**Background**

Shooters who reload rifle cartridges soften the case necks in a benchtop induction annealer, placing and removing every case by hand. We make such an annealer and sell it through reloading dealers. They want an automatic case loader that stands on its lid. We assemble in-house and buy from local sheet, machining, moulding, casting, printing, gear and electronics firms.

**Goals**

- Take empty brass cases, base down, from a tube 20 mm outside (stack up to 350 mm). Put each neck down in the annealer, start the heating, then deliver the case clear of one side.
- Cases 45 to 67 mm long, up to 25 g, with rims of 9.6, 12 and 13.5 mm, preferably at one mounting height.
- At least 250 cases an hour with 3.5 s of heating.
- Change cartridge with hand knobs and one hex key.
- A stuck case must be visible from outside.
- 800 a year, at a made cost below 230 euros with power supply.

**Constraints**

- At most 330 mm wide, 150 mm deep and 2 kg, without supply and loose leads.
- Stay put under a 20 N push, 200 mm above the lid.
- Lid: a 50 mm flange surrounds the pilot. Two M6 bolts stand 93 mm apart, on a line 35 mm to the left of the pilot's axis.
- The case holder lands on the pilot's top. Each case length has its own pilot, so that the case's mouth always hangs 31 mm below the lid's surface.
- Heads are held in standard press shell holders: flange 14.2 mm, neck 10.8 mm, body 19 mm.
- Necks come out hot enough to melt plastics.
- 12 V DC, at most 30 W; mains voltage stays inside an approved bought supply.
- The annealer is commanded through its USB type B socket.
- Dry indoor workshop.

The designer's answer:

## What one case demands

A case arrives base down and must enter the annealer neck down, so it turns through 180 degrees. A 67 mm case then goes straight down for nearly its whole length. It weighs 0.25 N. Position, friction and heat matter more than strength.

## Turning over, then straight down

| Option | For | Against |
|---|---|---|
| Rigid arm swung half a turn | One motor | The mouth moves on an arc, but the last 64 mm must be straight |
| Two slides and a turning wrist | Any path | Three driven movements, and leads to a moving wrist; too much for 230 euros |
| Arms leading a loose carriage along a cam track | One motor; the track turns and guides the case | The path is fixed once cut |

I take the third. Two plates stand 67 mm apart, each with the same 12.3 mm track. The carriage has two pairs of 12 mm rollers, 27 mm apart. A pocket stands it upright for loading; a crest of 16 mm radius tips it into a vertical slot over the pilot.

The carriage is plumb once its tail pins are down at z = 128.8 mm above the lid. The case head is then 27 + 22.1 mm lower, at about 80 mm. A steel counterweight keeps the tail down: 88 g × 27 mm = 2,376 g mm, against 1,600 g mm of socket, holder and heaviest case.

## Swing drive

Carriage and case need at most 0.185 kg × 9.81 × 0.081 m = 0.15 N m. The arms add up to 0.06, giving 0.21 N m. A 0.26 N m stepper through 11 and 44 teeth gives 1.04 N m at its full 1.3 A. At 1 A, after losses, I rate it at 0.55, with 0.75 peak.

At the peak the teeth carry 0.75 / 0.033 = 23 N. On the arm's 3 mm web at module 1.5, with a form factor of 0.3, that is 17 MPa; acetal endures about 30 MPa over a million loadings. The shaft's 8 mm flanged ball bearings carry under 50 N each, against a static rating of about 500 N.

Two arms, one outside each plate, push both ends of the carriage. Wide windows in them let the holder rest on the pilot by weight alone. The motor's 34 mm body lies between the plates, where it adds nothing to the depth.

An encoder reads the pinion. It repeats every 90 degrees of arm, so a light sensor tells the turns apart.

## One case out of the stack

A pocketed disc would need a pocket for each head size. A shuttle with a V-shaped nose centres all three. Tube and holder are 37.5 mm apart; a 21 mm crank gives 42 mm and slows at both ends. A sprung gate holds the case upright against the nose.

The small geared stepper is rated at 35 N mm, or 1.7 N at the crank pin, with 60 N mm peak. I estimate 30 N mm with a 400 mm stack at a friction of 0.3, and briefly 36 at 0.42. That is the tightest margin here.

Three clear feed blocks, with bores of 10.6, 12.8 and 15.6 mm, stop a head from slipping past the neck below it. A block slides 36 mm to suit the case length.

## Getting rid of a hot case

A second small stepper sweeps a paddle past the holder. It pushes with 35 / 20.5 = 1.7 N, seven times the case's weight. The case slides down an aluminium liner at 45 degrees, drops through a notch in the deck and leaves by a chute at 28.5 degrees. The chute runs back under the feed, so most of its length costs no width.

## Materials and processes at 800 a year

| Pieces | Material | Process, and what it asks |
|---|---|---|
| Side plates, base, deck, lug pads | Acrylic, 5 mm | Laser; tabs with lead-ins; bearing seats milled afterwards |
| Chute, bridge, magazine, guard, brackets, liner, paddle, stops | Aluminium 5052-H32, 1.5 mm | Laser and folding; holes close to bends drilled later |
| Ramp, gate, plate lining | Aluminium 5052-H32, 3 and 1.5 mm | Laser |
| Arms, carriage | Acetal | Injection moulding; draft; precise holes drilled or reamed afterwards |
| Feed blocks | PC | Injection moulding; one outside shape, three bores |
| Rails, runner, shuttle | Acetal | Milling or cutting |
| Rollers | Acetal | Turning |
| Hubs, spacers, cross post, socket, gate post | Aluminium 6061-T6 | Turning |
| Crank | Aluminium 6061-T6 | Milling |
| Shaft, counterweight | Stainless 303 | Turning |
| Pinion; socket nut, bushes | Brass C360 | Hobbing; turning |
| Drop tubes; springs; board | Acrylic; spring steel; FR4 | Cut from tube; coiled; reflowed |

Plates in 5 mm aluminium would add about 0.25 kg each and take the loader past 2 kg. Acrylic also shows a case stuck between them. The arm is alike on both faces, so one mould makes 1,600 a year.

## Bought parts and leads

Motors, bearings, encoder, sensors, stop button, knobs, shell holders and the 12 V 3 A supply are bought. The leads of feed and ejector run down the left edge to a board behind the front plate, and no lead crosses a moving joint. The board is the USB host for the annealer.

## Building it, setting it, changing cartridge

1. Fit motor, pinion, bearing, stop button and board to the front plate.
2. Build ramp and deck, bridge and carriage as units.
3. Stand them on the front plate in a nest; close with the rear plate, which carries lining, chute and ejector.
4. Mesh the front arm with the pinion, fit the rear arm; add guard and encoder.
5. Set the load stop, pick the shim that brings the holder's floor 0.05 to 0.15 mm under the ramp, and zero the encoder on the stop.

A new cartridge needs its shell holder (one set screw, 2.5 mm key), its feed block (a knob) and a turn of the case stop's hand screw.

## Check against the brief

- **Feeding from a 350 mm stack:** to be tested. With the block at its lowest, 94 mm tubes would end only 224 mm above the ramp, so the tubes supplied are 94 + 350 − 224 = 220 mm long. Heads of 13.5 mm need the block 2.5 mm lower, and the next case then clears the gate by only 1.7 mm, so it may sometimes land on it. If it does, the gate must stand further from the tube.
- **Rims and 25 g:** each rim has its own holder, with 0.3 mm of play; feeding to be tested.
- **One mounting height for 45 to 67 mm: missed.** The holder's face lies 3 mm below the case's head, so the pilot's top stands at the case length less 34 mm. It must lie no lower than 11 mm and no higher than 80 mm less the length, which just holds from 45 to 57 mm. Longer cases need packing under the loader, at least 2 × length − 34 − 80 and at most length − 34 − 11: 12 mm for cases up to 63 mm, 18 mm up to 66 mm and 21 mm for 67 mm. One height would take a crest 67 − 34 − (80 − 67) = 20 mm higher, with frame and arms to suit; or are three packings, with longer lid bolts and a tool for them, acceptable above 57 mm?
- **250 an hour:** to be tested. Heating 3.5 s, two swings 3 s, sweep 2 s and the rest of the feed 2.5 s make 11 s, or about 325 an hour.
- **Knobs and one key:** met from 45 to 57 mm; for longer cases the lid bolts must also be undone to put the packing in.
- **Visible jams:** met. The clear plates show the lane and the carriage. A plain folded magazine would hide the foot of the feed block, so its front wall has a 4.5 mm viewing slot, narrower than a neck. The chute's wall and the board hide a case in the chute from the front, but it shows through the rear plate: the chute's floor, at most 42.6 mm wide, rises 42.6 × sin 10° = 7.4 mm to that side, and the smallest head is 9.6 mm. The plate's lining leaves a 2 mm gap over the floor's edge, so that 2 of these 2.2 mm show, and more to an eye above the gap.
- **Delivery to one side:** the chute ends 33 mm beyond the plates' foot. Above a friction of about 0.43 cases can stay in it; to be tested, and if they stay, the chute must be made steeper.
- **Size:** met, about 298 of 330 mm wide with the hand screw right out, and 130 of 150 mm deep.
- **Mass:** about 1.68 kg estimated, or 1.72 kg with the heavier drop tube on it; to be weighed.
- **20 N push:** to be tested. One bolt pulls 20 × 200 / 85 = 47 N, which leaves the lugs below 10 MPa; racking of the frame isn't calculated yet, and must be before release.
- **Lid, pilot flange and shell holders:** met, with 1 mm round the flange and 8 mm bolt holes, 2 × 46.5 = 93 mm apart and 164 − 129 = 35 mm left of the pilot's axis. The socket's slots are 0.2 mm wider than the holder's flange and neck.
- **Hot necks:** to be tested. The liner protects the carriage. Necks can brush the acrylic rear plate in passing, so 1.5 mm aluminium, held by transfer tape, lines that plate above the chute. It ends 5.5 mm short of the rollers' path, where their 1.5 mm flanges run in the 2 mm between carriage and plate; a neck could still mark the bare acrylic there, and the liner's fence would then have to be extended to keep it off.
- **12 V, 30 W:** met; the motors draw 4.8 + 2 × 1.4 W, the electronics little more. Mains voltage stays in the bought supply.
- **Dry indoor workshop:** met; nothing needs sealing there.
- **USB:** the lead's B plug fits the annealer; the commands are to be tested.
- **Cost:** not costed; quotes for 800 a year, moulds included, must be added up against the 230 euros before release. The single swing motor, the two small geared steppers and the untooled sheet parts serve it.

One more trade-off: deck and bridge are held by tabs alone, hence the nest. A switch on the board cuts the motors, but it lies behind the front plate, so a red latching stop button stands within reach, low on that plate's left. Its contact cuts the motors without the controller's help. The controller reads it too and ends the heating over USB, which is to be tested with the other commands.

The mounting height needs your answer before we release the loader. The model that follows has neither the higher crest nor the packings.

design.py (build123d, millimetres) builds the pieces and their assembly, and ends with product, the parts list, where each made piece names the folder of its shop programs. Its other words: bodies: what moves as one, the first standing still; joins: how the copies of a body hold; joints: a tree, each at 0 in the pose drawn; after: joints that move first; holds_by: the pair that keeps a setting, or hand, or load; stops: copies that meet at the end of a range; loops: pins that close a linkage; couples: gears, screws, belts and cables; followers: pushed along until they touch; springs: their two ends; cables: drawn only; order: each copy with the way it comes from, and how far; show: about six seconds of the product at work; comes_out: pulls right out; along: threaded on before the wire is fixed; beside: lies by the product; pushed: stays until it is moved on; in_place: wound, tied or threaded where it sits; yearly: how many are made in a year; spec: the ratings, loads, sizes and flows of such a product; drives: what moves each axis; tools: tool points with their payload; tolerances: datums, sizes and fits that matter, by piece. Part 1 of 4:

FILE: design.py
"""Automatic case loader for a benchtop induction annealer.

A shuttle pushes one empty case into a shell holder. Two arms lead the holder's carriage along a cam
track, which turns the case neck down and lowers it into the annealer. A paddle then sweeps it into a chute.
"""
from functools import cache
from math import acos, asin, atan2, copysign, cos, degrees, dist, pi, radians, sin, sqrt, tan

from build123d import *


# ---- Stock and holes
PLATE, SHEET = 5, 1.5
GAP = 67  # between the side plates
INNER, OUTER = GAP / 2, GAP / 2 + PLATE
PLAY, TAB_PLAY, TAB_LEAD = 0.2, 0.3, 1  # of aluminium and of acrylic in a slot, and a tab's lead-in
M2_CLEAR, M3_CLEAR, M3_LOOSE, M4_CLEAR, M5_CLEAR, SINK_D = 2.4, 3.4, 3.6, 4.5, 5.5, 7.2
TAP_DRILL = {3: 2.5, 5: 4.2}
M5_PITCH, SUNK_HEAD = 0.8, 6.72
NUTS = {2: (4, 1.6, 2.5), 3: (5.5, 2.4, 4), 4: (7, 3.2, 5), 5: (8, 4.7, 5)}  # across flats, height, height with a nylon collar

# ---- Side plates; points are (x, z)
PLATE_W, PLATE_H = 187, 224.5
PLATE_OUTLINE = [(0, 0, 1), (PLATE_W, 0, 1), (PLATE_W, 162, 25), (88, PLATE_H, 6), (-9, PLATE_H, 3), (-23, 209.5, 3), (-23, 178.5, 3), (0, 157, 3)]
WINDOW = [(15, 183, 4), (101, 183, 5), (101, 201.5, 4), (86, 211, 4), (15, 211, 4)]
POST_AT, POST_D = (-14.5, 193), 12
SPACERS_AT, SPACER_D = [(130, 130), (130, 42)], 10
END_THREAD, END_DRILLED = 13, 16
RIBBON_AT, RIBBON_HOLE = (48, 44), 11
ANCHOR_AT = (10.5, 188)
ARM_EYE_AT = (103, 113.5)  # the arm covers it over the upper 48 degrees of its swing

# ---- Track: a pocket in which the carriage stands up, a slope, a knee, a slight fall, a crest and the plunge
ROLLER_D, TRACK_W = 12, 12.3
SEAT = (107.5, 131.3)  # where the tail rollers lie while the carriage stands up
POCKET_X, POCKET_R, SEAT_FLANK = 96.5, 10, 55
KNEE = (128.5, 140.5)  # the lead rollers land just past it, where the arms' windows can push the carriage on
CREST, CREST_R = (148, 128.8), 16
PLUNGE_X, PLUNGE_END = CREST[0] + CREST_R, 23
WHEELBASE = 27
TILT = 49

# ---- Base and deck; points are (x, y)
BASE_Z, BASE_X, BASE_SCREWS_X = 5, (2, 183), (25, 95.5)
LUG_X, LUG_TIP, LUG_HOLE_AT, LUG_HOLE = (106, 138), (122, 56), (129, 46.5), 8
PILOT_CUT_R, PILOT_MOUTH = 26, 18
NUT_SLOT_AT, NUT_SLOT, SCREW_SLOT = 4.5, (7.3, 5.3), 13
DECK_Z, DECK_TABS = 172.5, [(9, 33), (72, 96)]
DECK_HOLE = 4  # for the rails' screws
DROP_AT = (86, 9)  # the corner of the notch in deck and ramp through which a swept case falls

# ---- Swing drive
AXLE = (114.5, 77.5)
MODULE, SECTOR_TEETH, PINION_TEETH, SHIFT, BACKLASH = 1.5, 44, 11, 0.35, 0.12
MESH_ANGLE = 207  # from the axle to the pinion
NEMA_SIDE, NEMA_L, NEMA_HOLES, NEMA_PILOT, NEMA_SHAFT = 42, 34, 31, 22, (5, 20)  # NEMA 17
MOTOR_WASHER, WAVE_WASHER = (9, 0.8), (7, 0.5)  # ISO 7093 and DIN 137
PINION_HUB_D, PINION_STEPS, PINION_GAP = 13.6, (5.5, 12.5, 17.3), 0.5  # hub, teeth, magnet boss
PINION_SCREW_Z, MAGNET = 2.75, (6, 2.5)
BEARING_BORE, BEARING_D, BEARING_W, BEARING_FLANGE, BEARING_RING = 8, 16, 5, (18, 1.1), 10.6  # F688ZZ
BEARING_SEAT = BEARING_D - 0.03
SHAFT_D, JOURNAL_D, SHOULDER_D, END_PLAY, SHAFT_FLAT = 12, 7.99, 10.5, 0.3, (3.5, 8)
ARM_Y, ARM_WEB, ARM_T, RIM = 46.25, 3, 8.5, 2.5
ARM_OUTLINE = [(-28.5, 2, 0), (-34, 8.5, 3), (-34, 69.5, 3), (-9, 93.5, 4), (14, 96, 3), (31.5, 81.5, 1.5), (26, 74.5, 1), (26, 35, 3), (31.5, 28.5, 4), (31.5, 5, 0)]
ARM_RIM_INSIDE = [(28.9, 5, 0), (28.9, 27.6, 2), (23.4, 34, 4), (23.4, 75.4, 2), (27.9, 81.1, 0.5), (13.2, 93.3, 1.5), (-7.8, 91, 2), (-31.4, 68.4, 1), (-31.4, 9.4, 1), (-26.5, 3.7, 0)]
ARM_EDGE, ARM_REACH, ARM_WINDOW_R, ARM_WINDOW_LEFT, ARM_WINDOW_KNEE = 6.15, 81.3, 41.5, -26.8, 59.5
SECTOR_RUN = (-4, 18)  # teeth before and after the mesh
HUB_D, HUB_L, HUB_SCREW_R = 27, 10, 9.5
HUB_THREAD, HUB_DRILLED = 6, 8
DOWEL, DOWEL_SEAT = (3, 8), 2.98  # in the hubs and the crank
HUB_DOWEL_R, HUB_DOWEL_OUT, HUB_REAMED = 10, 2.8, 6.5
ARM_DOWEL_HOLE, DOWEL_POSITION = 3.03, 0.04  # reamed in a bushed jig

# ---- Guard and encoder
GUARD_FOOT, GUARD_SCREWS = ((45.5, 50), (53.5, 78.5)), [(49.7, 74), (49.7, 58.5)]
GUARD_DEPTH, GUARD_RIGHT, GUARD_TONGUE, GUARD_NOTCH = 24.5, 94.5, (71, 33), (78, 10.5)
GUARD_TABS = [(59, 67), (79, 87)]  # above and below
ENCODER_HOLES, ENCODER_PLUG_AT, ENCODER_STANDOFF = 29, (10.5, 2), 1.6

# ---- Carriage: x along the case from the drive pins, y across
CHEEK_Y, CHEEK_T, CARRIAGE_H, CARRIAGE_WALL, BOSS_Y, BOSS_D = 31.5, 3, 11, 3, 19, 9
CARRIAGE_WEB, CORE_D, DRAFT = 2.4, 2.2, 0.6
SLIDE_X, SLIDE_Z, SLIDE_SLOPE = (-20, 18), 4.7, 10  # its ends, and its height over the drive pins
SLIDE_OPENING, SLIDE_GAP = -11.5, 11.5  # the room for nut and socket
LINER_X, LINER_Y, LINER_STUDS, STUD_L = (-21, -12, 18.5), (-10, 31.2), [(-12, 21), (11, 21)], 10  # along the slide
FENCE_H, FENCE_LEAD = 11, (12, 4)
PIN_D, ROLLER_BORE, ROLLER_FLANGE, TRACK_ROLLER_L = 4, 4.1, (15, 1.5), 6.3
DRIVE_PIN_L, TAIL_PIN_L, PIN_THREAD, PIN_HEAD, PIN_SUNK = 20, 10, 6, (6, 1.5), 4  # shoulder screws
WEIGHT_D, WEIGHT_L, WEIGHT_THREAD, WEIGHT_DRILLED = 16, 56.4, 7.5, 9.5
DRIVE_ROLLER_L, DIMPLE_D, DIMPLE_L, PIN_CAP_T = 11.8, 6.4, 3, 0.5
DRIVE_ROLLER_NECK = (10, 2)  # between plate and arm
SOCKET_D, SOCKET_L, SOCKET_CHAMFER, SOCKET_PLAY = 22, 15, (1.5, 3), 0.2
SOCKET_SHIM = (14, 8, 1)  # DIN 988; picked from 0 to 2 thick, so that the holder's floor lies 0.05 to 0.15 under the ramp
STEM_D, STEM_PITCH, STEM_L, STEM_RELIEF, STEM_FLAT = 8, 1, 13, (6.6, 2), 3.3
SOCKET_NUT_D, SOCKET_NUT_L = 16, 4.5  # it passes the upper spacer by 1
SOCKET_SEAT_D = 18
SOCKET_WASHER, SOCKET_WAVE = (16, 8.4, 1.6), (16, 8.4, 0.5)  # ISO 7089 and DIN 137
WAVE_GAP = 0.8  # the wave washer's height as fitted
HOLDER_D, HOLDER_FLANGE, HOLDER_NECK, HOLDER_STEP = 19, 14.2, 10.8, 3.2  # press shell holder, RCBS pattern
HOLDER_BORE, HOLDER_FLOOR, HOLDER_FLARE, HOLDER_CHAMFER = 6.5, 9.5, 25, 0.8
# One holder for each feed block: width and height of the rim's slot, and the gap between the lips. RCBS No. 10, 3 and 4,
# for rims of 9.6, 12 and 13.5 with grooves of 8.4, 10.4 and 12.1
SMALL_HOLDER, MEDIUM_HOLDER, LARGE_HOLDER = (9.9, 1.4, 8.7), (12.3, 1.6, 10.6), (13.8, 1.5, 12.3)

# ---- Load stop, under the deck: the arms press the upright carriage's socket against its screw
LOAD_STOP_X, LOAD_STOP_Z, LOAD_STOP_SCREW_L = 90, 164, 12  # the bracket's face; the screw sets 1.5 either way
LOAD_STOP_FOOT, LOAD_STOP_W, LOAD_STOP_DROP = (10, 35), 14, 14
CLINCH_BODY, CLINCH_SHANK = (6.3, 1.5), (4.2, 0.9)  # self-clinching nut M3

# ---- Ramp, shuttle and gate; points are (x, y)
RAMP_T, RAMP_X, RAMP_Y = 3, (9, 97), 33.1
RAMP_Z = DECK_Z + PLATE
LANE_Z = RAMP_Z + RAMP_T
LANE_W, RAIL_X, RAIL_W, RAIL_H, REBATE, RAIL_LEAD = 16, (18, DROP_AT[0]), 9, 5.2, (2, 2.2), 2
RAIL_SCREWS_X, RAIL_SCREW_Y = (33, 71), 12.8
RUNNER_X, RUNNER_H, RUNNER_PLAY, RUNNER_SCREWS_X = (18.5, 55.5), 9.5, 0.2, (30, 50)
NOSE_X, NOSE_HALF_ANGLE, NOSE_LIFT, NOSE_R = 59.6, 60, 4, 4
SHUTTLE_T, YOKE_W, YOKE_SLOT, YOKE_OVERRUN = 4, 8.4, 3.25, 2
GATE_AT, GATE_R, GATE_FINGER, GATE_EYE, GATE_EYE_D = (RAIL_SCREWS_X[1], -27.5), 11.5, (36, 5), (9, 140), 2
GATE_SPACER, GATE_WASHER, GATE_POST, GATE_JOURNAL_D, GATE_BORE, GATE_FLOAT = (10, 6.2, 6), (12, 6.4, 1.6), (10, 12.4), 6, 6.3, 0.4
GATE_THREAD, GATE_DRILLED = 8.5, 10.5
SPRING_D, SPRING_WIRE, SPRING_COILS, SPRING_FREE, SPRING_Y = 4.2, 0.45, 60, 34, -28.9

# ---- Case stop and its hand screw; points are (x, y)
STOP_FACE_X, STOP_FLANGE_Y, STOP_FLANGE_TOP = 8, 17, 196
STOP_WALL_X, STOP_WALL_Y = (17, 42), 18
STOP_BAR_X, STOP_EDGE_Y, STOP_CORNER, STOP_STRIP_Y, STOP_END_X = 15.5, 32.7, 10.5, 26, 84
HOOK_Y, HOOK_Z, HOOK_TOP = (17.7, 24.5), 186, 189  # the tab for its spring
TONGUE_AT = (63.8, 199.8)  # (x, z) of its lower edge, set 0.2 behind a case that stands under the tube: a 12 mm head as drawn
TONGUE_LEAN, TONGUE_H, TONGUE_BEND, TONGUE_Y = 18, 10, (-7.5, 3.5), (-9.5, 5)
STOP_TRAVEL, THUMB_TRAVEL = (-8, 2), (-18, 2)
BUSHES_AT, BUSH_D, BUSH_FLANGE, BUSH_LIFT = [(28, -27.5), (70, 27.5)], 6, (9, 1), 0.2
THUMB_D, THUMB_L, THUMB_COLLAR, THUMB_SHANK, THUMB_FLUTES = 19, 10, (13, 6), 60, (6, 3.5, 1.4)

# ---- Feed motor, bridge and magazine
CAN_D, CAN_H, CAN_OFFSET, EAR_PITCH, EAR_T, CAN_BOSS, CAN_SHAFT, CAN_FLATS = 28, 19, 8, 35, 1, (9, 1.5), (5, 10), (3, 6)  # 28BYJ-48
CAN_HOLE, CAN_COVER = 9.4, (14.6, 17)
CRANK_X, CRANK_R, FEED_FLANGE_Z, FEED_YAW = 40.5, 21, 205, 60
CRANK_HUB, CRANK_ARM, CRANK_SCREW_Z = (13, 7.8), (6.4, 3.3), 4.3
BRIDGE_X, BRIDGE_FLOOR_Y, BRIDGE_TOP_Z = (18, 48), 23, 216.5
BRIDGE_TABS = [(18, 27), (38, 48), (76, 85)]
BRIDGE_HORN = [(18, 10, 0), (15, 11.5, 2), (10, 20, 6), (-1.5, 21.5, 1.5), (4.5, 1, 10), (16, -6, 3), (18, -6, 0)]
STRIP_Y, STRIP_END, STRIP_SLOT = 18, 88, ((11, 26.5), 8, 3)
HOME_SENSOR_AT, SENSOR_EYE, SENSOR_H = (12.5, 7.8), 10.5, 4
SADDLE_AT, CLIP_DROP = (32.5, 30.4), 7
TUBE_X = 70
MAGAZINE_W = 20
MAGAZINE_Z, MAGAZINE_STEP_X = (190, 221, 243.5, 271, 278), (83, 92)
MAGAZINE_BACK, MAGAZINE_RIGHT, MAGAZINE_LIP, MAGAZINE_SKIRT = 107.7, 114, 3.5, 8
LIP_Z = 251  # over the shoulder of the longest case
VIEW_AT, VIEW_SLOT = (72.5, 225), 4.5  # it shows the feed block's foot, and is narrower than a neck
FOOT_X, FOOT_Y, FOOT_SCREWS = (54, 88), (19.5, 30), [(58, 24.5), (82, 24.5)]
CLAMP_AT, CLAMP_SLOT, CLAMP_TRAVEL = (93.3, 233), 5.4, 36
CASE_SENSOR_Z, EYE_HOLE = 203, 4

# ---- Feed blocks and drop tubes
BLOCK_Z, BLOCK_L, BLOCK_W, BLOCK_H, BLOCK_WALL, BLOCK_ROUND = 215, 37.4, 19.8, 68, 2.2, 19.2
BLOCK_TOP, MOUTH_D = 117, 24
# Bore and exit for heads of 9.6, of 11.3 to 12 and of 13.5 to 15: no head passes the neck below it, and only a neck passes the exit
SMALL_BORE, MEDIUM_BORE, LARGE_BORE = (10.6, 7.6), (12.8, 9.4), (15.6, 10.8)
TUBE_Z, TUBE_SEAT, TUBE_SHOULDER = 95.5, 20.3, 18.8  # a drop tube stands on a shoulder
BLOCK_RIBS, BLOCK_RIB_T, BLOCK_NECK = (27, 47), 1.8, 5
EXIT_H, EXIT_LEAD, NUT_BOSS_D, NUT_FLOOR = 8, (1, 4), 12.6, 2.4
TUBE_D, TUBE_L, TUBE_BORES = 20, 220, (13, 16)  # long enough for a stack of 350 with the block at its lowest
KNOB_D, KNOB_LOBES, CLAMP_STUD = 23.5, 7, 10

# ---- Ejector: its frame has z along the motor's shaft, y across, and its origin on the motor's flange
EJECT_ANGLE, EJECT_AT = 55, (7.8, 19, 70.5)  # from the tail rollers' seat
EJECT_HOLES = [(-21, -8), (24.3, -6.7), (33.7, -8.7)]  # (x, z)
BRACKET_TABS, BRACKET_TAB_L = [(-29, -13), (13, 39.5)], 11
BRACKET_POST_X, BRACKET_POST_Y, BRACKET_POST_TOP, BRACKET_SCREW_AT = -33.5, (1, 13), 25, (-28, 7)
BRACKET_FRONT = [(-13, -1, 2), (-6, -8, 3), (6, -8, 3), (13, -1, 1), (13, 2, 1), (39.5, 2, 2)]
EJECT_HUB_D, EJECT_HUB_L, EJECT_HUB_GAP, EJECT_HUB_SCREW_R, EJECT_SET_Z = 19, 9.3, 2.2, 6, 4.5
PADDLE_X, PADDLE_TOP, PADDLE_LIP, PADDLE_LIP_FROM = (18, 35), 41.5, 4, 6
DEFLECTOR_X, DEFLECTOR_L = (-21, -12), 12.5
SWITCH_PLATE = [(-33, 1), (3, 1, 2), (3, 22.5, 2), (-21, 22.5, 2), (-24, 13, 2), (-33, 13, 1)]
SWITCH_AT, SWITCH_SIZE, SWITCH_HOLES = (-9, 16.5), (20, 10, 6.5), 9.5  # subminiature microswitch

# ---- Chute: x up its slope, y across
CHUTE_AT, CHUTE_SLOPE, CHUTE_CANT, CHUTE_L, CHUTE_WALL = (-33.2, 9, 45), 28.5, 10, 148, 17
CHUTE_FLANGE, CHUTE_SCREWS, CHUTE_SCREW_DROP, CHUTE_MOUTH_W = (48, 17), (58, 128), 11, 16
CHUTE_FLARE = 21  # its head reaches across under the carriage
# The rear plate's lining; points are (x, z). Its lower edge leaves a gap of 2 over the chute's, which shows a stuck case but is too narrow for a neck
PLATE_LINING = [(2, 72.4, 1), (94.5, 122.6, 1), (94.5, 133, 1), (86, 139, 2), (86, 160, 3), (2, 114, 3)]

# ---- Control board: points from its middle, seen from the front
BOARD_AT, BOARD_SIZE, BOARD_T, BOARD_HOLES, BOARD_GAP, BOARD_CORNER = (38.5, 123), (74, 84), 1.6, (66, 76), 4, 2
XH_PITCH = 2.5  # JST XH
XH_SOCKETS = {"feed motor": (5, (-19.5, 36.5)), "eject motor": (5, (2.5, 36.5)), "eject switch": (2, (20, 36.5)), "swing motor": (4, (17, -37)), "stop button": (2, (-21, -37))}
# The sensors' sockets open sideways, so that their leads lie along the board, away from the chute
SENSOR_SOCKETS, SIDE_ENTRY = {"home sensor": (30, 21), "case sensor": (30, 10), "arm sensor": (30, -1)}, (2.2, 3.4)
LEAD_CLIP_W, LEAD_CLIP_T, LEAD_CLIP_BORE, LEAD_CLIP_REACH = 6.4, 0.8, 2, 7.5
RIBBON_SOCKET_AT, RIBBON_PITCH = (-4, -35.5), 2.54
BUTTON_AT, BUTTON_D, BUTTON_THREAD, BUTTON_NUT = (20, 40), 16, 14, (22, 3)  # the stop button; its place is (x, z) on the front plate

# ---- The kit on the bench: (x, y, degrees)
SPARE_BLOCKS_AT = [(-103, -105, -94), (-64, -103, -89)]
SPARE_HOLDERS_AT = [(34, -180, 80), (62.5, -180, 65)]
KEYS = {2.5: (20, 94, (-57, -184, -6)), 3: (23, 102, (-34, -181, -3)), 4: (25, 110, (-8, -172, -1))}  # short arm, long arm, corner
BRICK_SIZE, BRICK_AT, BRICK_SEAM = (44, 82, 30), (-258, 3, 7), 0.6
INLET_SIZE, CONNECTOR_L = (16, 8, 14), (18, 34)  # IEC 60320 C7; the connector's grip, and the end of its boot
INLET_PINS, INLET_PIN, CONTACT_BORE = [(-4.3, 0), (4.3, 0)], (2.36, 12), 2.3


def polar(centre, r, angle):
    return (centre[0] + r * cos(radians(angle)), centre[1] + r * sin(radians(angle)))


def bearing_to(start, end):
    return degrees(atan2(end[1] - start[1], end[0] - start[0]))


SLOPE = bearing_to(SEAT, KNEE) + degrees(asin(TRACK_W / 2 / dist(SEAT, KNEE)))
FALL = bearing_to(KNEE, CREST) + degrees(asin((CREST_R - TRACK_W / 2) / dist(KNEE, CREST)))
DRIVE_AT = polar(SEAT, WHEELBASE, TILT)
ARM_ANGLE = bearing_to(AXLE, DRIVE_AT)
PINION_AT = polar(AXLE, MODULE * (SECTOR_TEETH + PINION_TEETH) / 2, MESH_ANGLE)
RATIO = SECTOR_TEETH / PINION_TEETH
BEARING_IN = OUTER + BEARING_FLANGE[1] - BEARING_W
HUB_Y = ARM_Y + ARM_WEB / 2
HUB_SPIGOT_L = HUB_Y - OUTER - BEARING_FLANGE[1] - 0.05
SHAFT_SHOULDER, SHAFT_END = BEARING_IN - END_PLAY, HUB_Y + HUB_L
ROLLER_Y = CHEEK_Y + 0.25
DRIVE_PIN_Y = CHEEK_Y - PIN_SUNK
SLIDE_FRAME = Pos(0, 0, SLIDE_Z) * Rot(0, SLIDE_SLOPE, 0)
SLIDE_FACE = [(x, SLIDE_Z - x * tan(radians(SLIDE_SLOPE))) for x in SLIDE_X]
SLIDE_UNDERSIDE = [(x, z - CARRIAGE_WEB / cos(radians(SLIDE_SLOPE))) for x, z in SLIDE_FACE]
SOCKET_X = CARRIAGE_WALL + SOCKET_SHIM[2]
SOCKET_SLOT = (SOCKET_L - 2 * HOLDER_STEP - SOCKET_PLAY, SOCKET_L - HOLDER_STEP + SOCKET_PLAY)
SOCKET_SET_Z = sum(SOCKET_SLOT) / 2
GATE_Z = LANE_Z + GATE_SPACER[2]
GATE_JOURNAL_L = GATE_SPACER[2] + SHEET + GATE_FLOAT + GATE_WASHER[2]
# The head of the front rail's long screw is the gate's stop.
GATE_ANGLE = 90 - degrees(asin((GATE_FINGER[1] + 5.5) / 2 / (-RAIL_SCREW_Y - GATE_AT[1])))
# The spring's hooks go round the anchor screw and into the gate's eye; it is drawn from the screw to the gate's rim
SPRING_FROM = Vector(ANCHOR_AT[0] + 1.5, SPRING_Y, ANCHOR_AT[1])
SPRING_WAY, TO_GATE = (Vector(*polar(GATE_AT, *GATE_EYE), ANCHOR_AT[1]) - SPRING_FROM).normalized(), Vector(*GATE_AT, ANCHOR_AT[1]) - SPRING_FROM
SPRING_L = TO_GATE.dot(SPRING_WAY) - sqrt(GATE_R**2 - (TO_GATE.cross(SPRING_WAY).length - SPRING_D / 2) ** 2)
SPRING_TO = SPRING_FROM + SPRING_WAY * SPRING_L
# A second spring of the same kind pulls the case stop against its screw: 1.8 N as drawn, 0.8 N at the back
RETURN_FROM = Vector(SPRING_FROM.X, -SPRING_Y, SPRING_FROM.Z)
RETURN_ASIDE = Vector(0, sum(HOOK_Y) / 2, HOOK_Z) - Vector(0, RETURN_FROM.Y, RETURN_FROM.Z)
RETURN_TO = RETURN_FROM + RETURN_ASIDE + Vector(sqrt(SPRING_L**2 - RETURN_ASIDE.length**2), 0, 0)
HOOK_X = RETURN_TO.X + SPRING_D / 2 * RETURN_ASIDE.length / SPRING_L
SHUTTLE_Z = LANE_Z + RUNNER_H
CRANK_Z = FEED_FLANGE_Z - CAN_SHAFT[1]
NUT_AT = (CLAMP_AT[0] - TUBE_X, CLAMP_AT[1] - BLOCK_Z)
PADDLE_Z = -EJECT_HUB_GAP - EJECT_HUB_L
SWITCH_Z = BRACKET_POST_TOP - SHEET
LEVER_ROOT = (SWITCH_AT[0] - 8, SWITCH_AT[1] - SWITCH_SIZE[1] / 2)
FEED_FRAME = Pos(CRANK_X, 0, FEED_FLANGE_Z) * Rot(0, 0, FEED_YAW)
EJECT_FRAME = Pos(SEAT[0], 0, SEAT[1]) * Rot(0, 90 - EJECT_ANGLE, 0) * Pos(EJECT_AT)
CHUTE_FRAME = Pos(CHUTE_AT) * Rot(0, -CHUTE_SLOPE, 0) * Rot(CHUTE_CANT, 0, 0)
CHUTE_W = (INNER - CHUTE_AT[1] - 2 * SHEET - SHEET * sin(radians(CHUTE_CANT))) / cos(radians(CHUTE_CANT))
SIDE_MOUTH = Plane.YZ.location * Pos(0, SIDE_ENTRY[1], SIDE_ENTRY[0])
EARS = [(side * EAR_PITCH / 2, CAN_OFFSET) for side in (-1, 1)]
INLET = Pos(0, -BRICK_SIZE[1] / 2, BRICK_SIZE[2] / 2) * Rot(90, 0, 0)
BOTTOM, TOP = (Align.CENTER, Align.CENTER, Align.MIN), (Align.CENTER, Align.CENTER, Align.MAX)
SUBTRACT = Mode.SUBTRACT


# ================================================================ Features that many pieces share

def outline(corners):
    """A face through corners (x, y) or (x, y, radius), looking up."""
    with BuildSketch() as sketch:
        Polygon([c[:2] for c in corners], align=None)
        for x, y, *radius in corners:
            if radius and radius[0]:
                fillet(sketch.vertices().sort_by_distance((x, y, 0))[0], radius[0])
    face = sketch.face()
    return face if face.normal_at().Z > 0 else -face


def span(x0, x1, y0, y1, radius=0):
    return outline([(x0, y0, radius), (x1, y0, radius), (x1, y1, radius), (x0, y1, radius)])


def tenon(start, end, root, tip):
    """The corners of a tab that reaches along y into a slot, with a lead-in."""
    across, along = copysign(TAB_LEAD, end - start), copysign(TAB_LEAD, tip - root)
    return [(start, root), (start, tip - along), (start + across, tip), (end - across, tip), (end, tip - along), (end, root)]


def turned(*profile):
    """Revolves a profile of (diameter, z) about z."""
    revolve(Plane.XZ * outline([(d / 2, z) for d, z in profile]), Axis.Z)


def ring(outside, bore, low, high):
    turned((bore, low), (outside, low), (outside, high), (bore, high))


def hexagon(across):
    return outline([polar((0, 0), across / sqrt(3), 60 * k) for k in range(6)])


def drafted(face, reach, draft, mode=Mode.ADD):
    """An extrusion that narrows by the draft, or widens by a negative one."""
    add(Solid.extrude_taper(face, reach, draft), mode=mode)


def flange(plane, corners, thickness=SHEET):
    extrude(plane * outline(corners), thickness, dir=plane.z_dir)


def fold(plane, start, end, angle, thickness=SHEET):
    """Adds a bend, one thickness in radius, to the left of the edge start-end, and gives the plane of the next flange."""
    a, b = plane.from_local_coords(start), plane.from_local_coords(end)
    along, rise = (b - a).normalized(), plane.z_dir * thickness
    axis = Axis(a + rise * (2 if angle > 0 else -1), along if angle > 0 else -along)
    revolve(Face(Wire.make_polygon([a, b, b + rise, a + rise])), axis, abs(angle))
    origin = Vector(Vertex(a).rotate(axis, abs(angle)))
    return Plane(origin, along, plane.z_dir.rotate(Axis((0, 0, 0), along), angle))


def drill(plane, points, diameter, depth=SHEET):
    """Holes from the plane along its z."""
    for point in points:
        add(Solid.make_cylinder(diameter / 2, depth, plane.shift_origin(plane.from_local_coords(point))), mode=SUBTRACT)


def tap(plane, points, size, thread, drilled):
    drill(plane, points, size, thread)
    drill(plane, points, TAP_DRILL[size], drilled)


def facing(origin, direction):
    return Plane(origin, z_dir=direction)


def tooth(teeth, shift):
    """One involute tooth on the x axis, 20 degrees pressure angle."""
    pressure, pitch = radians(20), MODULE * teeth / 2
    base, root, tip = pitch * cos(pressure), pitch + (shift - 1.25) * MODULE, pitch + (shift + 1) * MODULE
    involute = lambda angle: tan(angle) - angle
    half = lambda r: degrees((pi / 2 + 2 * shift * tan(pressure) - BACKLASH / MODULE) / teeth + involute(pressure) - involute(acos(min(base / r, 1))))
    low = max(base, root + 0.4)
    radii = [low + (tip - low) * k / 4 for k in range(5)]
    foot = half(low) + degrees(0.25 / root)
    with BuildSketch() as sketch:
        with BuildLine():
            for side in (-1, 1):
                Spline([polar((0, 0), r, side * half(r)) for r in radii])
                Polyline((root - 0.5, 0), polar((0, 0), root - 0.05, side * foot), polar((0, 0), low, side * half(low)))
            ThreePointArc(polar((0, 0), tip, -half(tip)), (tip, 0), polar((0, 0), tip, half(tip)))
        make_face()
    face = sketch.face()
    return face if face.normal_at().Z > 0 else -face


def root_radius(teeth, shift):
    return MODULE * (teeth / 2 + shift - 1.25)


def on_plate(frame, point):
    """Where a point of a slanted frame falls on the side plates."""
    place = (frame * Pos(point)).position
    return (place.X, place.Z)


# The rear flange of the chute, which hangs along the rear plate.
CHUTE_HANGER = CHUTE_FRAME * Pos(0, CHUTE_W, -SHEET) * Rot(-90 - CHUTE_CANT, 0, 0) * Pos(0, 0, SHEET)
CHUTE_HOLES = [on_plate(CHUTE_HANGER, (x, CHUTE_SCREW_DROP, 0)) for x in CHUTE_SCREWS]
BRACKET_HOLES = [on_plate(EJECT_FRAME, (x, 0, z)) for x, z in EJECT_HOLES]
NEMA_SCREWS = [(i * NEMA_HOLES / 2, k * NEMA_HOLES / 2) for i in (-1, 1) for k in (-1, 1)]
MOTOR_HOLES = [(PINION_AT[0] + x, PINION_AT[1] + y) for x, y in NEMA_SCREWS]
BOARD_SCREWS = [(BOARD_AT[0] + i * BOARD_HOLES[0] / 2, BOARD_AT[1] + k * BOARD_HOLES[1] / 2) for i in (-1, 1) for k in (-1, 1)]
LEAD_CLIP_AT = BOARD_SCREWS[2]
BASE_SCREWS = [(x, BASE_Z + PLATE / 2) for x in BASE_SCREWS_X]
FEED_EARS = [tuple((FEED_FRAME * Pos(ear)).position)[:2] for ear in EARS]
HUB_SCREWS = [polar((0, 0), HUB_SCREW_R, angle) for angle in (30, 150, 270)]
HUB_DOWELS = [(side * HUB_DOWEL_R, 0) for side in (-1, 1)]
ARM_SENSOR_AT = (ARM_EYE_AT[0] - SENSOR_EYE, ARM_EYE_AT[1])
PADDLE_SCREWS = [(0, side * EJECT_HUB_SCREW_R) for side in (-1, 1)]
SWITCH_SCREWS = [(SWITCH_AT[0] + side * SWITCH_HOLES / 2, SWITCH_AT[1] + 2) for side in (-1, 1)]
SHEET_TABS = [*[(tab, BRIDGE_TOP_Z - SHEET / 2) for tab in BRIDGE_TABS], *zip(GUARD_TABS, (GUARD_FOOT[1][1] + 1.5 * SHEET, GUARD_TONGUE[1] + SHEET / 2))]
TAB_SLOTS = [(((x0 + x1) / 2, z), x1 - x0 - 0.6) for (x0, x1), z in SHEET_TABS]
SHORT_RAIL_SCREWS, LONG_RAIL_SCREWS = ([(x, side * RAIL_SCREW_Y) for side in (-1, 1)] for x in RAIL_SCREWS_X)
RAIL_SCREWS = SHORT_RAIL_SCREWS + LONG_RAIL_SCREWS
RUNNER_SCREWS = [(x, 0) for x in RUNNER_SCREWS_X]
FEET_SCREWS = [(x, side * y) for side in (-1, 1) for x, y in FOOT_SCREWS]
RIBBON_PINS = [(i * RIBBON_PITCH, k * RIBBON_PITCH / 2) for i in (-1, 0, 1) for k in (-1, 1)]
ENCODER_SCREWS = [(0, side * ENCODER_HOLES / 2) for side in (-1, 1)]


# ================================================================ Frame

def track():
    """The track rollers ride on its lower wall; under the pocket's round roof the lead pair lifts off it and stands the carriage up."""
    half, roof = TRACK_W / 2, SEAT[1] + WHEELBASE + TRACK_W / 2
    reach = lambda start, angle, x: (x, start[1] + (x - start[0]) * tan(radians(angle)))
    vee = polar(SEAT, half / cos(radians(SLOPE + SEAT_FLANK) / 2), (SLOPE - SEAT_FLANK) / 2 - 90)
    over_knee, middle = polar(KNEE, TRACK_W, FALL + 90), (CREST[1] + PLUNGE_END) / 2
    with BuildSketch() as sketch:
        with Locations(SEAT):
            Circle(WHEELBASE + half)
        add(outline([SEAT, polar(SEAT, 2 * WHEELBASE, SLOPE - 5), polar(SEAT, 2 * WHEELBASE, 90)]), mode=Mode.INTERSECT)
        add(outline([(*vee, half), KNEE, (*reach(KNEE, FALL, PLUNGE_X - half), CREST_R - half), (PLUNGE_X - half, middle), (PLUNGE_X + half, middle),
                     (*reach(over_knee, FALL, PLUNGE_X + half), CREST_R + half), over_knee, (SEAT[0], roof), (POCKET_X, roof, POCKET_R), (*reach(vee, -SEAT_FLANK, POCKET_X), POCKET_R)]))
        SlotCenterPoint((PLUNGE_X, (middle + PLUNGE_END) / 2), (PLUNGE_X, PLUNGE_END), TRACK_W)
    return sketch.sketch


@cache
def make_side_plate():
    """Front and rear plate are alike, so each has the holes of both."""
    with BuildPart() as part:
        with BuildSketch():
            add(outline(PLATE_OUTLINE))
            add([outline(WINDOW), track()], mode=SUBTRACT)
            for x0, x1, z in [(*LUG_X, BASE_Z), *[(*tab, DECK_Z) for tab in DECK_TABS]]:
                add(span(x0 - TAB_PLAY / 2, x1 + TAB_PLAY / 2, z, z + PLATE + TAB_PLAY), mode=SUBTRACT)
            for centre, length in TAB_SLOTS:
                with Locations(centre):
                    SlotCenterToCenter(length, SHEET + PLAY, mode=SUBTRACT)
        extrude(amount=PLATE)
        drill(Plane.XY, [AXLE], BEARING_SEAT, PLATE)
        drill(Plane.XY, [PINION_AT], NEMA_PILOT + PLAY, PLATE)
        drill(Plane.XY, [RIBBON_AT], RIBBON_HOLE, PLATE)
        drill(Plane.XY, [BUTTON_AT], BUTTON_D + PLAY, PLATE)
        drill(Plane.XY, [POST_AT, *SPACERS_AT], M5_CLEAR, PLATE)
        drill(Plane.XY, BASE_SCREWS, M4_CLEAR, PLATE)
        drill(Plane.XY, [*MOTOR_HOLES, *BOARD_SCREWS, *GUARD_SCREWS, *BRACKET_HOLES, *CHUTE_HOLES, ANCHOR_AT, ARM_SENSOR_AT], M3_LOOSE, PLATE)
        drill(Plane.XY, [ARM_EYE_AT], EYE_HOLE, PLATE)
    return part.part


@cache
def make_base():
    """It is open round the annealer's flange; the lugs are for fixing it to the annealer's lid."""
    with BuildPart() as part:
        with BuildSketch():
            add(outline([(BASE_X[0], 0), (BASE_X[1], 0), (BASE_X[1], INNER, 2), (LUG_X[1], INNER), (LUG_X[1], LUG_TIP[1], 3), (*LUG_TIP, 3),
                         (LUG_X[0], OUTER + 1, 2), (LUG_X[0], INNER), (BASE_X[0], INNER, 2)]))
            with Locations(LUG_HOLE_AT):
                Circle(LUG_HOLE / 2, mode=SUBTRACT)
            for x in BASE_SCREWS_X:
                add(span(x - M4_CLEAR / 2, x + M4_CLEAR / 2, INNER - SCREW_SLOT, INNER), mode=SUBTRACT)
                add(span(x - NUT_SLOT[0] / 2, x + NUT_SLOT[0] / 2, INNER - NUT_SLOT_AT - NUT_SLOT[1], INNER - NUT_SLOT_AT), mode=SUBTRACT)
            mirror(about=Plane.XZ)
            with Locations((PLUNGE_X, 0)):
                Circle(PILOT_CUT_R, mode=SUBTRACT)
            add(span(PLUNGE_X, PLATE_W, -PILOT_MOUTH - 2, PILOT_MOUTH + 2), mode=SUBTRACT)
        extrude(amount=PLATE, dir=(0, 0, 1))
    return part.part


@cache
def make_lug_pad():
    """It fills the gap between a lug and the annealer's lid, so that the bolt clamps the lug and doesn't bend it."""
    with BuildPart() as part:
        extrude(outline([(LUG_X[1], OUTER + 1, 1), (LUG_X[1], LUG_TIP[1], 3), (*LUG_TIP, 3), (LUG_X[0], OUTER + 1, 1)]), BASE_Z)
        drill(Plane.XY, [LUG_HOLE_AT], LUG_HOLE, BASE_Z)
    return part.part


@cache
def make_deck():
    (left, left_end), (right_start, right), edge, (drop_x, drop_y) = *DECK_TABS, INNER - PLAY / 2, DROP_AT
    front = tenon(left, left_end, -edge, -OUTER) + tenon(right_start, right, -edge, -OUTER)
    rear = tenon(drop_x, right_start, edge, OUTER) + tenon(left_end, left, edge, OUTER)
    with BuildPart() as part:
        extrude(outline([*front, (right, drop_y, 1), (drop_x, drop_y, 2), *rear]), PLATE)
        drill(Plane.XY, RAIL_SCREWS, DECK_HOLE, PLATE)
        drill(Plane.XY, BUSHES_AT, M3_LOOSE, PLATE)
    return part.part


def tie_rod(diameter):
    turned((0, 0), (diameter - 1, 0), (diameter, 0.5), (diameter, GAP - 0.5), (diameter - 1, GAP), (0, GAP))
    tap(Plane.XY, [(0, 0)], 5, END_THREAD, END_DRILLED)
    tap(facing((0, 0, GAP), (0, 0, -1)), [(0, 0)], 5, END_THREAD, END_DRILLED)


@cache
def make_spacer():
    with BuildPart() as part:
        tie_rod(SPACER_D)
    return part.part


@cache
def make_cross_post():
    with BuildPart() as part:
        tie_rod(POST_D)
        drill(facing((-POST_D / 2, 0, INNER), (1, 0, 0)), [(0, 0)], 5, POST_D)
    return part.part


@cache
def make_plate_lining():
    """It keeps hot necks off the acrylic above the chute, and stops short of the rollers' path."""
    with BuildPart() as part:
        flange(Plane.XY, PLATE_LINING)
    return part.part


@cache
def make_chute():
    """Its floor leans to the front wall, which keeps the hot neck away from the rear plate."""
    (start, length), head = CHUTE_FLANGE, (CHUTE_L, -CHUTE_FLARE)
    wall_l = dist(head, (0, 0))
    with BuildPart() as part:
        flange(Plane.XY, [(0, 0), head, (CHUTE_L, CHUTE_W), (start, CHUTE_W), (start - 6, CHUTE_MOUTH_W, 3), (0, CHUTE_MOUTH_W, 1)])
        wall = fold(Plane.XY, head, (0, 0), 90 - CHUTE_CANT)
        flange(wall, [(0, 0), (wall_l, 0), (wall_l, CHUTE_WALL, 1), (0, CHUTE_WALL, 1)])
        hanger = fold(Plane.XY, (start, CHUTE_W), (CHUTE_L, CHUTE_W), -90 - CHUTE_CANT)
        flange(hanger, [(0, 0), (CHUTE_L - start, 0), (CHUTE_L - start, length, 2), (0, length, 2)])
        drill(hanger, [(x - start, CHUTE_SCREW_DROP) for x in CHUTE_SCREWS], M3_LOOSE)
    return part.part


# ================================================================ Swing drive

def arm_window(grow):
    """The right edge carries the roller, the slanted one pushes it on, and the width lets the carriage rest on a tall pilot or a short one."""
    left, edge, knee = ARM_WINDOW_LEFT - grow, ARM_EDGE + grow, (ARM_WINDOW_LEFT, ARM_WINDOW_KNEE)
    rise = degrees(atan2(ARM_REACH - knee[1], -knee[0]) + asin(ARM_EDGE / dist(knee, (0, ARM_REACH))))
    touch = polar((0, ARM_REACH), edge, rise + 90)
    height = lambda x: touch[1] + (x - touch[0]) * tan(radians(rise))
    with BuildSketch() as sketch:
        add(outline([(left, 0), (edge, 0), (edge, height(edge), edge), (left, height(left), 5 + grow)]))
        Circle(ARM_WINDOW_R - grow, mode=SUBTRACT)
        fillet(sketch.vertices().sort_by(Axis.Y)[:2], 5 + grow)
    return sketch.face()


@cache
def make_arm(reamed=True):
    """Alike on both faces, so it serves at front and rear. y runs along the window's driving edge, from which the dowels' holes are reamed."""
    mesh, pitch = MESH_ANGLE + 90 - ARM_ANGLE, 360 / SECTOR_TEETH
    inside = ARM_OUTLINE[0][:2], ARM_OUTLINE[-1][:2]
    with BuildPart() as part:
        with BuildSketch():
            Circle(root_radius(SECTOR_TEETH, -SHIFT))
            add([Rot(0, 0, mesh + (k + 0.5) * pitch) * tooth(SECTOR_TEETH, -SHIFT) for k in range(*SECTOR_RUN)])
            add(outline([(0, 0), (*inside[0], 0), *[(x + 0.5 * (u - x), y + 0.5 * (v - y), r) for (x, y, r), (u, v, _) in zip(ARM_OUTLINE[1:-1], ARM_RIM_INSIDE[-2:0:-1])], (inside[1][0] - 1, inside[1][1])]))
            add(arm_window(1), mode=SUBTRACT)
        extrude(amount=ARM_WEB / 2, dir=(0, 0, 1))
        drafted(outline(ARM_OUTLINE + ARM_RIM_INSIDE), (0, 0, ARM_T / 2), 1)
        drafted(arm_window(RIM + 0.1), (0, 0, ARM_T / 2), 1)
        drafted(arm_window(0), (0, 0, ARM_T / 2), -1, SUBTRACT)
        mirror(about=Plane.XY)
        drill(Plane.XY.offset(-ARM_WEB), [(0, 0)], SHOULDER_D + 0.1, 2 * ARM_WEB)
        drill(Plane.XY.offset(-ARM_WEB), HUB_SCREWS, M3_CLEAR, 2 * ARM_WEB)
        if reamed:
            drill(Plane.XY.offset(-ARM_WEB), HUB_DOWELS, ARM_DOWEL_HOLE, 2 * ARM_WEB)
    return part.part


@cache
def make_arm_hub():
    """Its spigot centres the arm and bears on the bearing's inner ring; two dowels clock the arm and carry its torque."""
    end = -HUB_SPIGOT_L
    with BuildPart() as part:
        turned((BEARING_BORE + 0.6, end), (SHOULDER_D - 0.6, end), (SHOULDER_D, end + 0.3), (SHOULDER_D, 0), (HUB_D - 0.6, 0), (HUB_D, 0.3),
               (HUB_D, HUB_L - 0.5), (HUB_D - 1, HUB_L), (BEARING_BORE + 0.6, HUB_L), (BEARING_BORE, HUB_L - 0.3), (BEARING_BORE, end + 0.3))
        tap(Plane.XY, HUB_SCREWS, 3, HUB_THREAD, HUB_DRILLED)
        drill(Plane.XY, HUB_DOWELS, DOWEL_SEAT, HUB_REAMED)
        drill(facing((0, 0, HUB_L / 2), (0, 1, 0)), [(0, 0)], 5, HUB_D)
    return part.part


@cache
def make_shaft():
    shoulder, end = SHAFT_SHOULDER, SHAFT_END
    with BuildPart() as part:
        turned((0, 0), (SHAFT_D, 0), (SHAFT_D, shoulder - (SHAFT_D - SHOULDER_D) / 2), (SHOULDER_D, shoulder), (JOURNAL_D, shoulder),
               (JOURNAL_D, end - 0.5), (JOURNAL_D - 1, end), (2.5, end), (0, end - 1.25))
        with Locations((0, SHAFT_FLAT[0], end - HUB_L / 2)):
            Box(SHAFT_D, 2, SHAFT_FLAT[1], align=(Align.CENTER, Align.MIN, Align.CENTER), mode=SUBTRACT)
        mirror(about=Plane.XY)
    return part.part


@cache
def make_pinion():
    hub, teeth, end = PINION_STEPS
    with BuildPart() as part:
        Cylinder(PINION_HUB_D / 2, end, align=BOTTOM)
        with BuildSketch(Plane.XY.offset(hub)):
            Circle(root_radius(PINION_TEETH, SHIFT))
            with PolarLocations(0, PINION_TEETH):
                add(tooth(PINION_TEETH, SHIFT))
        extrude(amount=teeth - hub)
        drill(Plane.XY, [(0, 0)], NEMA_SHAFT[0], end)
        drill(Plane.XY.offset(end - MAGNET[1]), [(0, 0)], MAGNET[0] + 0.1, MAGNET[1])
        drill(facing((0, 0, PINION_SCREW_Z), (1, 0, 0)), [(0, 0)], 3, PINION_HUB_D)
    return part.part


@cache
def make_guard():
    """It covers the mesh and carries the encoder, which two tabs in the plate centre on the magnet. x and y are the plate's, z stands out from it."""
    (left, low), (right, high) = GUARD_FOOT
    face_x, (tongue_x, tongue_y), (notch_x, notch) = right + 3 * SHEET, GUARD_TONGUE, GUARD_NOTCH
    deep, wide, heel = GUARD_DEPTH - 4 * SHEET, GUARD_RIGHT - face_x, tongue_y + 2 * SHEET
    with BuildPart() as part:
        flange(Plane.XY, [(left, low, 3), (right, low), (right, high), (left, high, 3)])
        drill(Plane.XY, GUARD_SCREWS, M3_CLEAR)
        side = fold(Plane.XY, (right, high - SHEET), (right, low), 90)
        flange(side, [(0, 0), (high - SHEET - low, 0), (high - SHEET - low, deep), (0, deep)])
        fold(side, (0, deep), (high - SHEET - low, deep), -90)
        front = Plane.XY.offset(GUARD_DEPTH - SHEET)
        flange(front, [(face_x, low), (tongue_x, low, 2), (tongue_x, heel), (GUARD_RIGHT, heel), (GUARD_RIGHT, high), (face_x, high)])
        drill(front, [(PINION_AT[0] + x, PINION_AT[1] + y) for x, y in ENCODER_SCREWS], M3_CLEAR)
        with BuildSketch(front):
            with Locations((PINION_AT[0] + ENCODER_PLUG_AT[0], PINION_AT[1] + ENCODER_PLUG_AT[1])):
                RectangleRounded(7.5, 14, 0.75)
        extrude(amount=SHEET, mode=SUBTRACT)
        top = fold(front, (face_x, high), (GUARD_RIGHT, high), -90)
        back, short, tip = GUARD_DEPTH - 2 * SHEET - 3, notch - 2 * SHEET, GUARD_DEPTH - 2 * SHEET + PLATE - 0.5
        (upper_left, upper_right), (lower_left, lower_right) = GUARD_TABS
        flange(top, [(0, 0), (wide, 0), (wide, short, 2), (notch_x - face_x, short, 1), (notch_x - face_x, back, 2), *tenon(upper_right - face_x, upper_left - face_x, back, tip), (0, back)])
        leg = fold(front, (GUARD_RIGHT, heel), (tongue_x, heel), -90)
        flange(leg, [(0, 0), (GUARD_RIGHT - tongue_x, 0), (GUARD_RIGHT - tongue_x, short), *tenon(GUARD_RIGHT - lower_left, GUARD_RIGHT - lower_right, back, tip), (0, short)])
    return part.part


# ================================================================ Carriage

def stem_hole():
    """Seen along the case; its flat keeps the socket from turning."""
    with BuildSketch() as sketch:
        Circle((STEM_D + SOCKET_PLAY) / 2)
        add(span(STEM_FLAT + SOCKET_PLAY / 2, STEM_D, -STEM_D, STEM_D), mode=SUBTRACT)
    return Plane.YZ * sketch.face()

@cache
def make_carriage(drilled=True):
    """Two cheeks, a wall for the socket, and a slide whose liner takes a swept case over wall and counterweight to the chute.

    Cases roll to the rear, so only there the slide runs on beside the socket. The socket's seat has no draft on either face.
    The holes for pins and studs are drilled after moulding.
    """
    half, cheek_in, lean, boss = CARRIAGE_H / 2, CHEEK_Y - CHEEK_T, CARRIAGE_H * tan(radians(DRAFT)), BOSS_D / 2
    underside = SLIDE_UNDERSIDE[::-1]
    with BuildPart() as wall:
        drafts = [(lean, -half), (CARRIAGE_WALL, -half), (CARRIAGE_WALL, half - 2), (0, half - 2)]
        extrude(Plane.XZ * outline(drafts), cheek_in + 1, both=True)
        with BuildSketch(Plane.YZ):
            Circle(SOCKET_SEAT_D / 2)
        extrude(amount=CARRIAGE_WALL)
    with BuildPart() as part:
        section = [(cheek_in + lean, -CARRIAGE_H), (CHEEK_Y - lean, -CARRIAGE_H), (CHEEK_Y, 0), (CHEEK_Y - lean, CARRIAGE_H), (cheek_in - lean, CARRIAGE_H)]
        extrude(Plane.YZ * outline(section), 2 * WHEELBASE, both=True)
        with BuildSketch(Plane.XZ):
            SlotCenterPoint((-WHEELBASE / 2, 0), (0, 0), CARRIAGE_H)
            add(outline([*SLIDE_FACE, underside[0], (0, -half), (SLIDE_X[0] - 1, 0)]))
            add(outline([*SLIDE_FACE, (SLIDE_X[1], CARRIAGE_H)]), mode=SUBTRACT)
        extrude(amount=-OUTER, mode=Mode.INTERSECT)
        extrude(Plane.XZ * outline(SLIDE_FACE + underside), -cheek_in - 1)
        extrude(span(SLIDE_OPENING, 0, -1, SLIDE_GAP), CARRIAGE_H, mode=SUBTRACT)
        with BuildSketch(Plane.XZ.offset(2 - BOSS_Y)):
            Circle(boss)
            add(outline([(-boss, 0), (boss, 0), (boss + lean, boss - 1.5), (-boss - lean, boss)]))
        extrude(amount=BOSS_Y - cheek_in - 3)
        mirror(about=Plane.XZ)
        extrude(outline([(CARRIAGE_WALL, -SLIDE_GAP), (half, -SLIDE_GAP), (half, -OUTER), (WHEELBASE, -OUTER), (WHEELBASE, SLIDE_GAP), (CARRIAGE_WALL, SLIDE_GAP)]),
                CARRIAGE_H, both=True, mode=SUBTRACT)
        add(wall.part)
        extrude(stem_hole(), CARRIAGE_WALL, dir=(1, 0, 0), mode=SUBTRACT)
        for side in (-1, 1):
            cheek = Plane((0, side * CHEEK_Y, 0), (1, 0, 0), (0, -side, 0))
            drill(cheek, [(0, 0)], CORE_D, CHEEK_Y - BOSS_Y)
            if drilled:
                drill(cheek, [(0, 0)], PIN_D, PIN_SUNK)
                tap(cheek, [(0, 0)], 3, PIN_SUNK + PIN_THREAD + 1, CHEEK_Y - BOSS_Y)
                drill(cheek, [(-WHEELBASE, 0)], PIN_D, CHEEK_T + 1)
        if drilled:
            drill(Plane(SLIDE_FRAME).offset(-CARRIAGE_WEB), LINER_STUDS, M3_LOOSE, CARRIAGE_WEB)
    return part.part


@cache
def make_slide_liner():
    """It keeps hot cases off the carriage and spreads their heat. Its studs are flush, and its fence keeps a case's head out of the rear plate's track."""
    (tail, opening, head), (front, rear), (lead_l, lead_h) = LINER_X, LINER_Y, FENCE_LEAD
    crease, length, height = rear - 2 * SHEET, head - tail, FENCE_H - 2 * SHEET
    with BuildPart() as part:
        flange(Plane.XY, [(tail, front, 1), (opening, front, 1), (opening, SLIDE_GAP, 1), (head, SLIDE_GAP, 1), (head, crease), (tail, crease)])
        fence = fold(Plane.XY, (tail, crease), (head, crease), 90)
        flange(fence, [(0, 0), (length, 0), (length, height - lead_h, 1), (length - lead_l, height, 3), (0, height, 2)])
        drill(Plane.XY, LINER_STUDS, 3)
    return part.part


@cache
def make_counterweight():
    """It keeps the tail rollers down: 88 g at 27 mm against 1600 g mm of socket, holder and heaviest case."""
    end = WEIGHT_L / 2
    with BuildPart() as part:
        turned((0, 0), (WEIGHT_D, 0), (WEIGHT_D, end - 0.5), (WEIGHT_D - 1, end), (0, end))
        tap(facing((0, 0, end), (0, 0, -1)), [(0, 0)], 3, WEIGHT_THREAD, WEIGHT_DRILLED)
        mirror(about=Plane.XY)
    return part.part


@cache
def make_socket_nut():
    """Knurled. Through a wave washer it draws the socket's shoulder down on its shim, however the wall creeps or cools."""
    end, mouth = SOCKET_NUT_L, STEM_D + 0.4
    with BuildPart() as part:
        turned((mouth, 0), (SOCKET_NUT_D - 0.8, 0), (SOCKET_NUT_D, 0.4), (SOCKET_NUT_D, end - 0.4), (SOCKET_NUT_D - 0.8, end), (mouth, end), (STEM_D, end - 0.2), (STEM_D, 0.2))
    return part.part


@cache
def make_track_roller():
    """Its flange runs between the cheek and the side plate."""
    (flange_d, flange_t), length = ROLLER_FLANGE, TRACK_ROLLER_L
    with BuildPart() as part:
        turned((ROLLER_BORE, 0), (flange_d, 0), (flange_d, flange_t), (ROLLER_D, flange_t), (ROLLER_D, length - 0.5), (ROLLER_D - 1, length), (ROLLER_BORE, length))
    return part.part


@cache
def make_drive_roller():
    """It runs in the arm's window, and turns the other way from the track roller on the same pin.
    Its neck keeps the tread off the track's wall, however roller and carriage float."""
    (neck_d, neck_l), length = DRIVE_ROLLER_NECK, DRIVE_ROLLER_L
    with BuildPart() as part:
        turned((ROLLER_BORE, 0), (neck_d, 0), (neck_d, neck_l), (ROLLER_D, neck_l), (ROLLER_D, length - 0.5), (ROLLER_D - 1, length), (ROLLER_BORE, length))
        drill(facing((0, 0, length), (0, 0, -1)), [(0, 0)], DIMPLE_D, DIMPLE_L)
    return part.part


def open_slot(width, low, high):
    """A slot from the axis out toward -x."""
    with BuildSketch(Plane.XY.offset(low)) as sketch:
        SlotCenterPoint((-SOCKET_D / 2, 0), (0, 0), width)
    extrude(sketch.sketch, high - low, mode=SUBTRACT)


@cache
def make_holder_socket():
    """Its T-slot takes a press shell holder, RCBS pattern, from the front. The set screw faces right while the carriage stands up,
    so that it is tightened with a case in the holder and the holder's mouth in line with the lane."""
    (floor, lip), (chamfer_w, chamfer_h), (relief_d, relief_l) = SOCKET_SLOT, SOCKET_CHAMFER, STEM_RELIEF
    with BuildPart() as part:
        turned((0, -STEM_L), (STEM_D - 1.6, -STEM_L), (STEM_D, 0.8 - STEM_L), (STEM_D, -relief_l), (relief_d, -relief_l), (relief_d, 0), (SOCKET_D - 0.6, 0), (SOCKET_D, 0.3),
               (SOCKET_D, SOCKET_L - chamfer_h), (SOCKET_D - 2 * chamfer_w, SOCKET_L), (0, SOCKET_L))
        extrude(Plane.XY.offset(-relief_l) * span(STEM_FLAT, STEM_D, -STEM_D, STEM_D), -STEM_L, mode=SUBTRACT)
        open_slot(HOLDER_FLANGE + SOCKET_PLAY, floor, lip)
        open_slot(HOLDER_NECK + SOCKET_PLAY, lip, SOCKET_L)
        drill(facing((0, -HOLDER_NECK / 2, SOCKET_SET_Z), (0, -1, 0)), [(0, 0)], 5, SOCKET_D)
    return part.part


# ================================================================ Ramp, shuttle and gate

@cache
def make_ramp():
    """The cases slide on it, to 1 mm from the holder. The two bushes' screws clamp it to the deck."""
    (left, right), (drop_x, drop_y) = RAMP_X, DROP_AT
    with BuildPart() as part:
        extrude(outline([(left, -RAMP_Y, 3), (right, -RAMP_Y, 3), (right, drop_y, 1), (drop_x, drop_y, 2), (drop_x, RAMP_Y, 3), (left, RAMP_Y, 3)]), RAMP_T)
        drill(Plane.XY, RAIL_SCREWS, 3, RAMP_T)
        drill(Plane.XY, BUSHES_AT, M3_CLEAR, RAMP_T)
        with Locations(Pos(GATE_AT) * Rot(180, 0, 0)):
            CounterSinkHole(M3_CLEAR / 2, SINK_D / 2, counter_sink_angle=90)
    return part.part


@cache
def make_load_stop():
    """It hangs on two of the rails' screws, which are tapped in the ramp, so it sets the holder to the ramp itself. z = 0 is the deck's underside."""
    (foot_l, foot_w), half, base = LOAD_STOP_FOOT, LOAD_STOP_W / 2, Plane.XY.offset(-SHEET)
    left, right, crease, height = RAIL_SCREWS_X[1] - foot_l / 2, RAIL_SCREWS_X[1] + foot_l / 2, LOAD_STOP_X - 2 * SHEET, LOAD_STOP_DROP - 2 * SHEET
    side = [(crease, half), (crease - 3, half, 2), (right, foot_w / 2, 3), (left, foot_w / 2, 3)]
    with BuildPart() as part:
        flange(base, side + [(x, -y, *r) for x, y, *r in reversed(side)])
        drill(base, LONG_RAIL_SCREWS, M3_CLEAR)
        leg = fold(base, (crease, half), (crease, -half), -90)
        flange(leg, [(0, 0), (LOAD_STOP_W, 0), (LOAD_STOP_W, height, 2), (0, height, 2)])
        drill(leg, [(half, DECK_Z - 2 * SHEET - LOAD_STOP_Z)], CLINCH_SHANK[0])
    return part.part
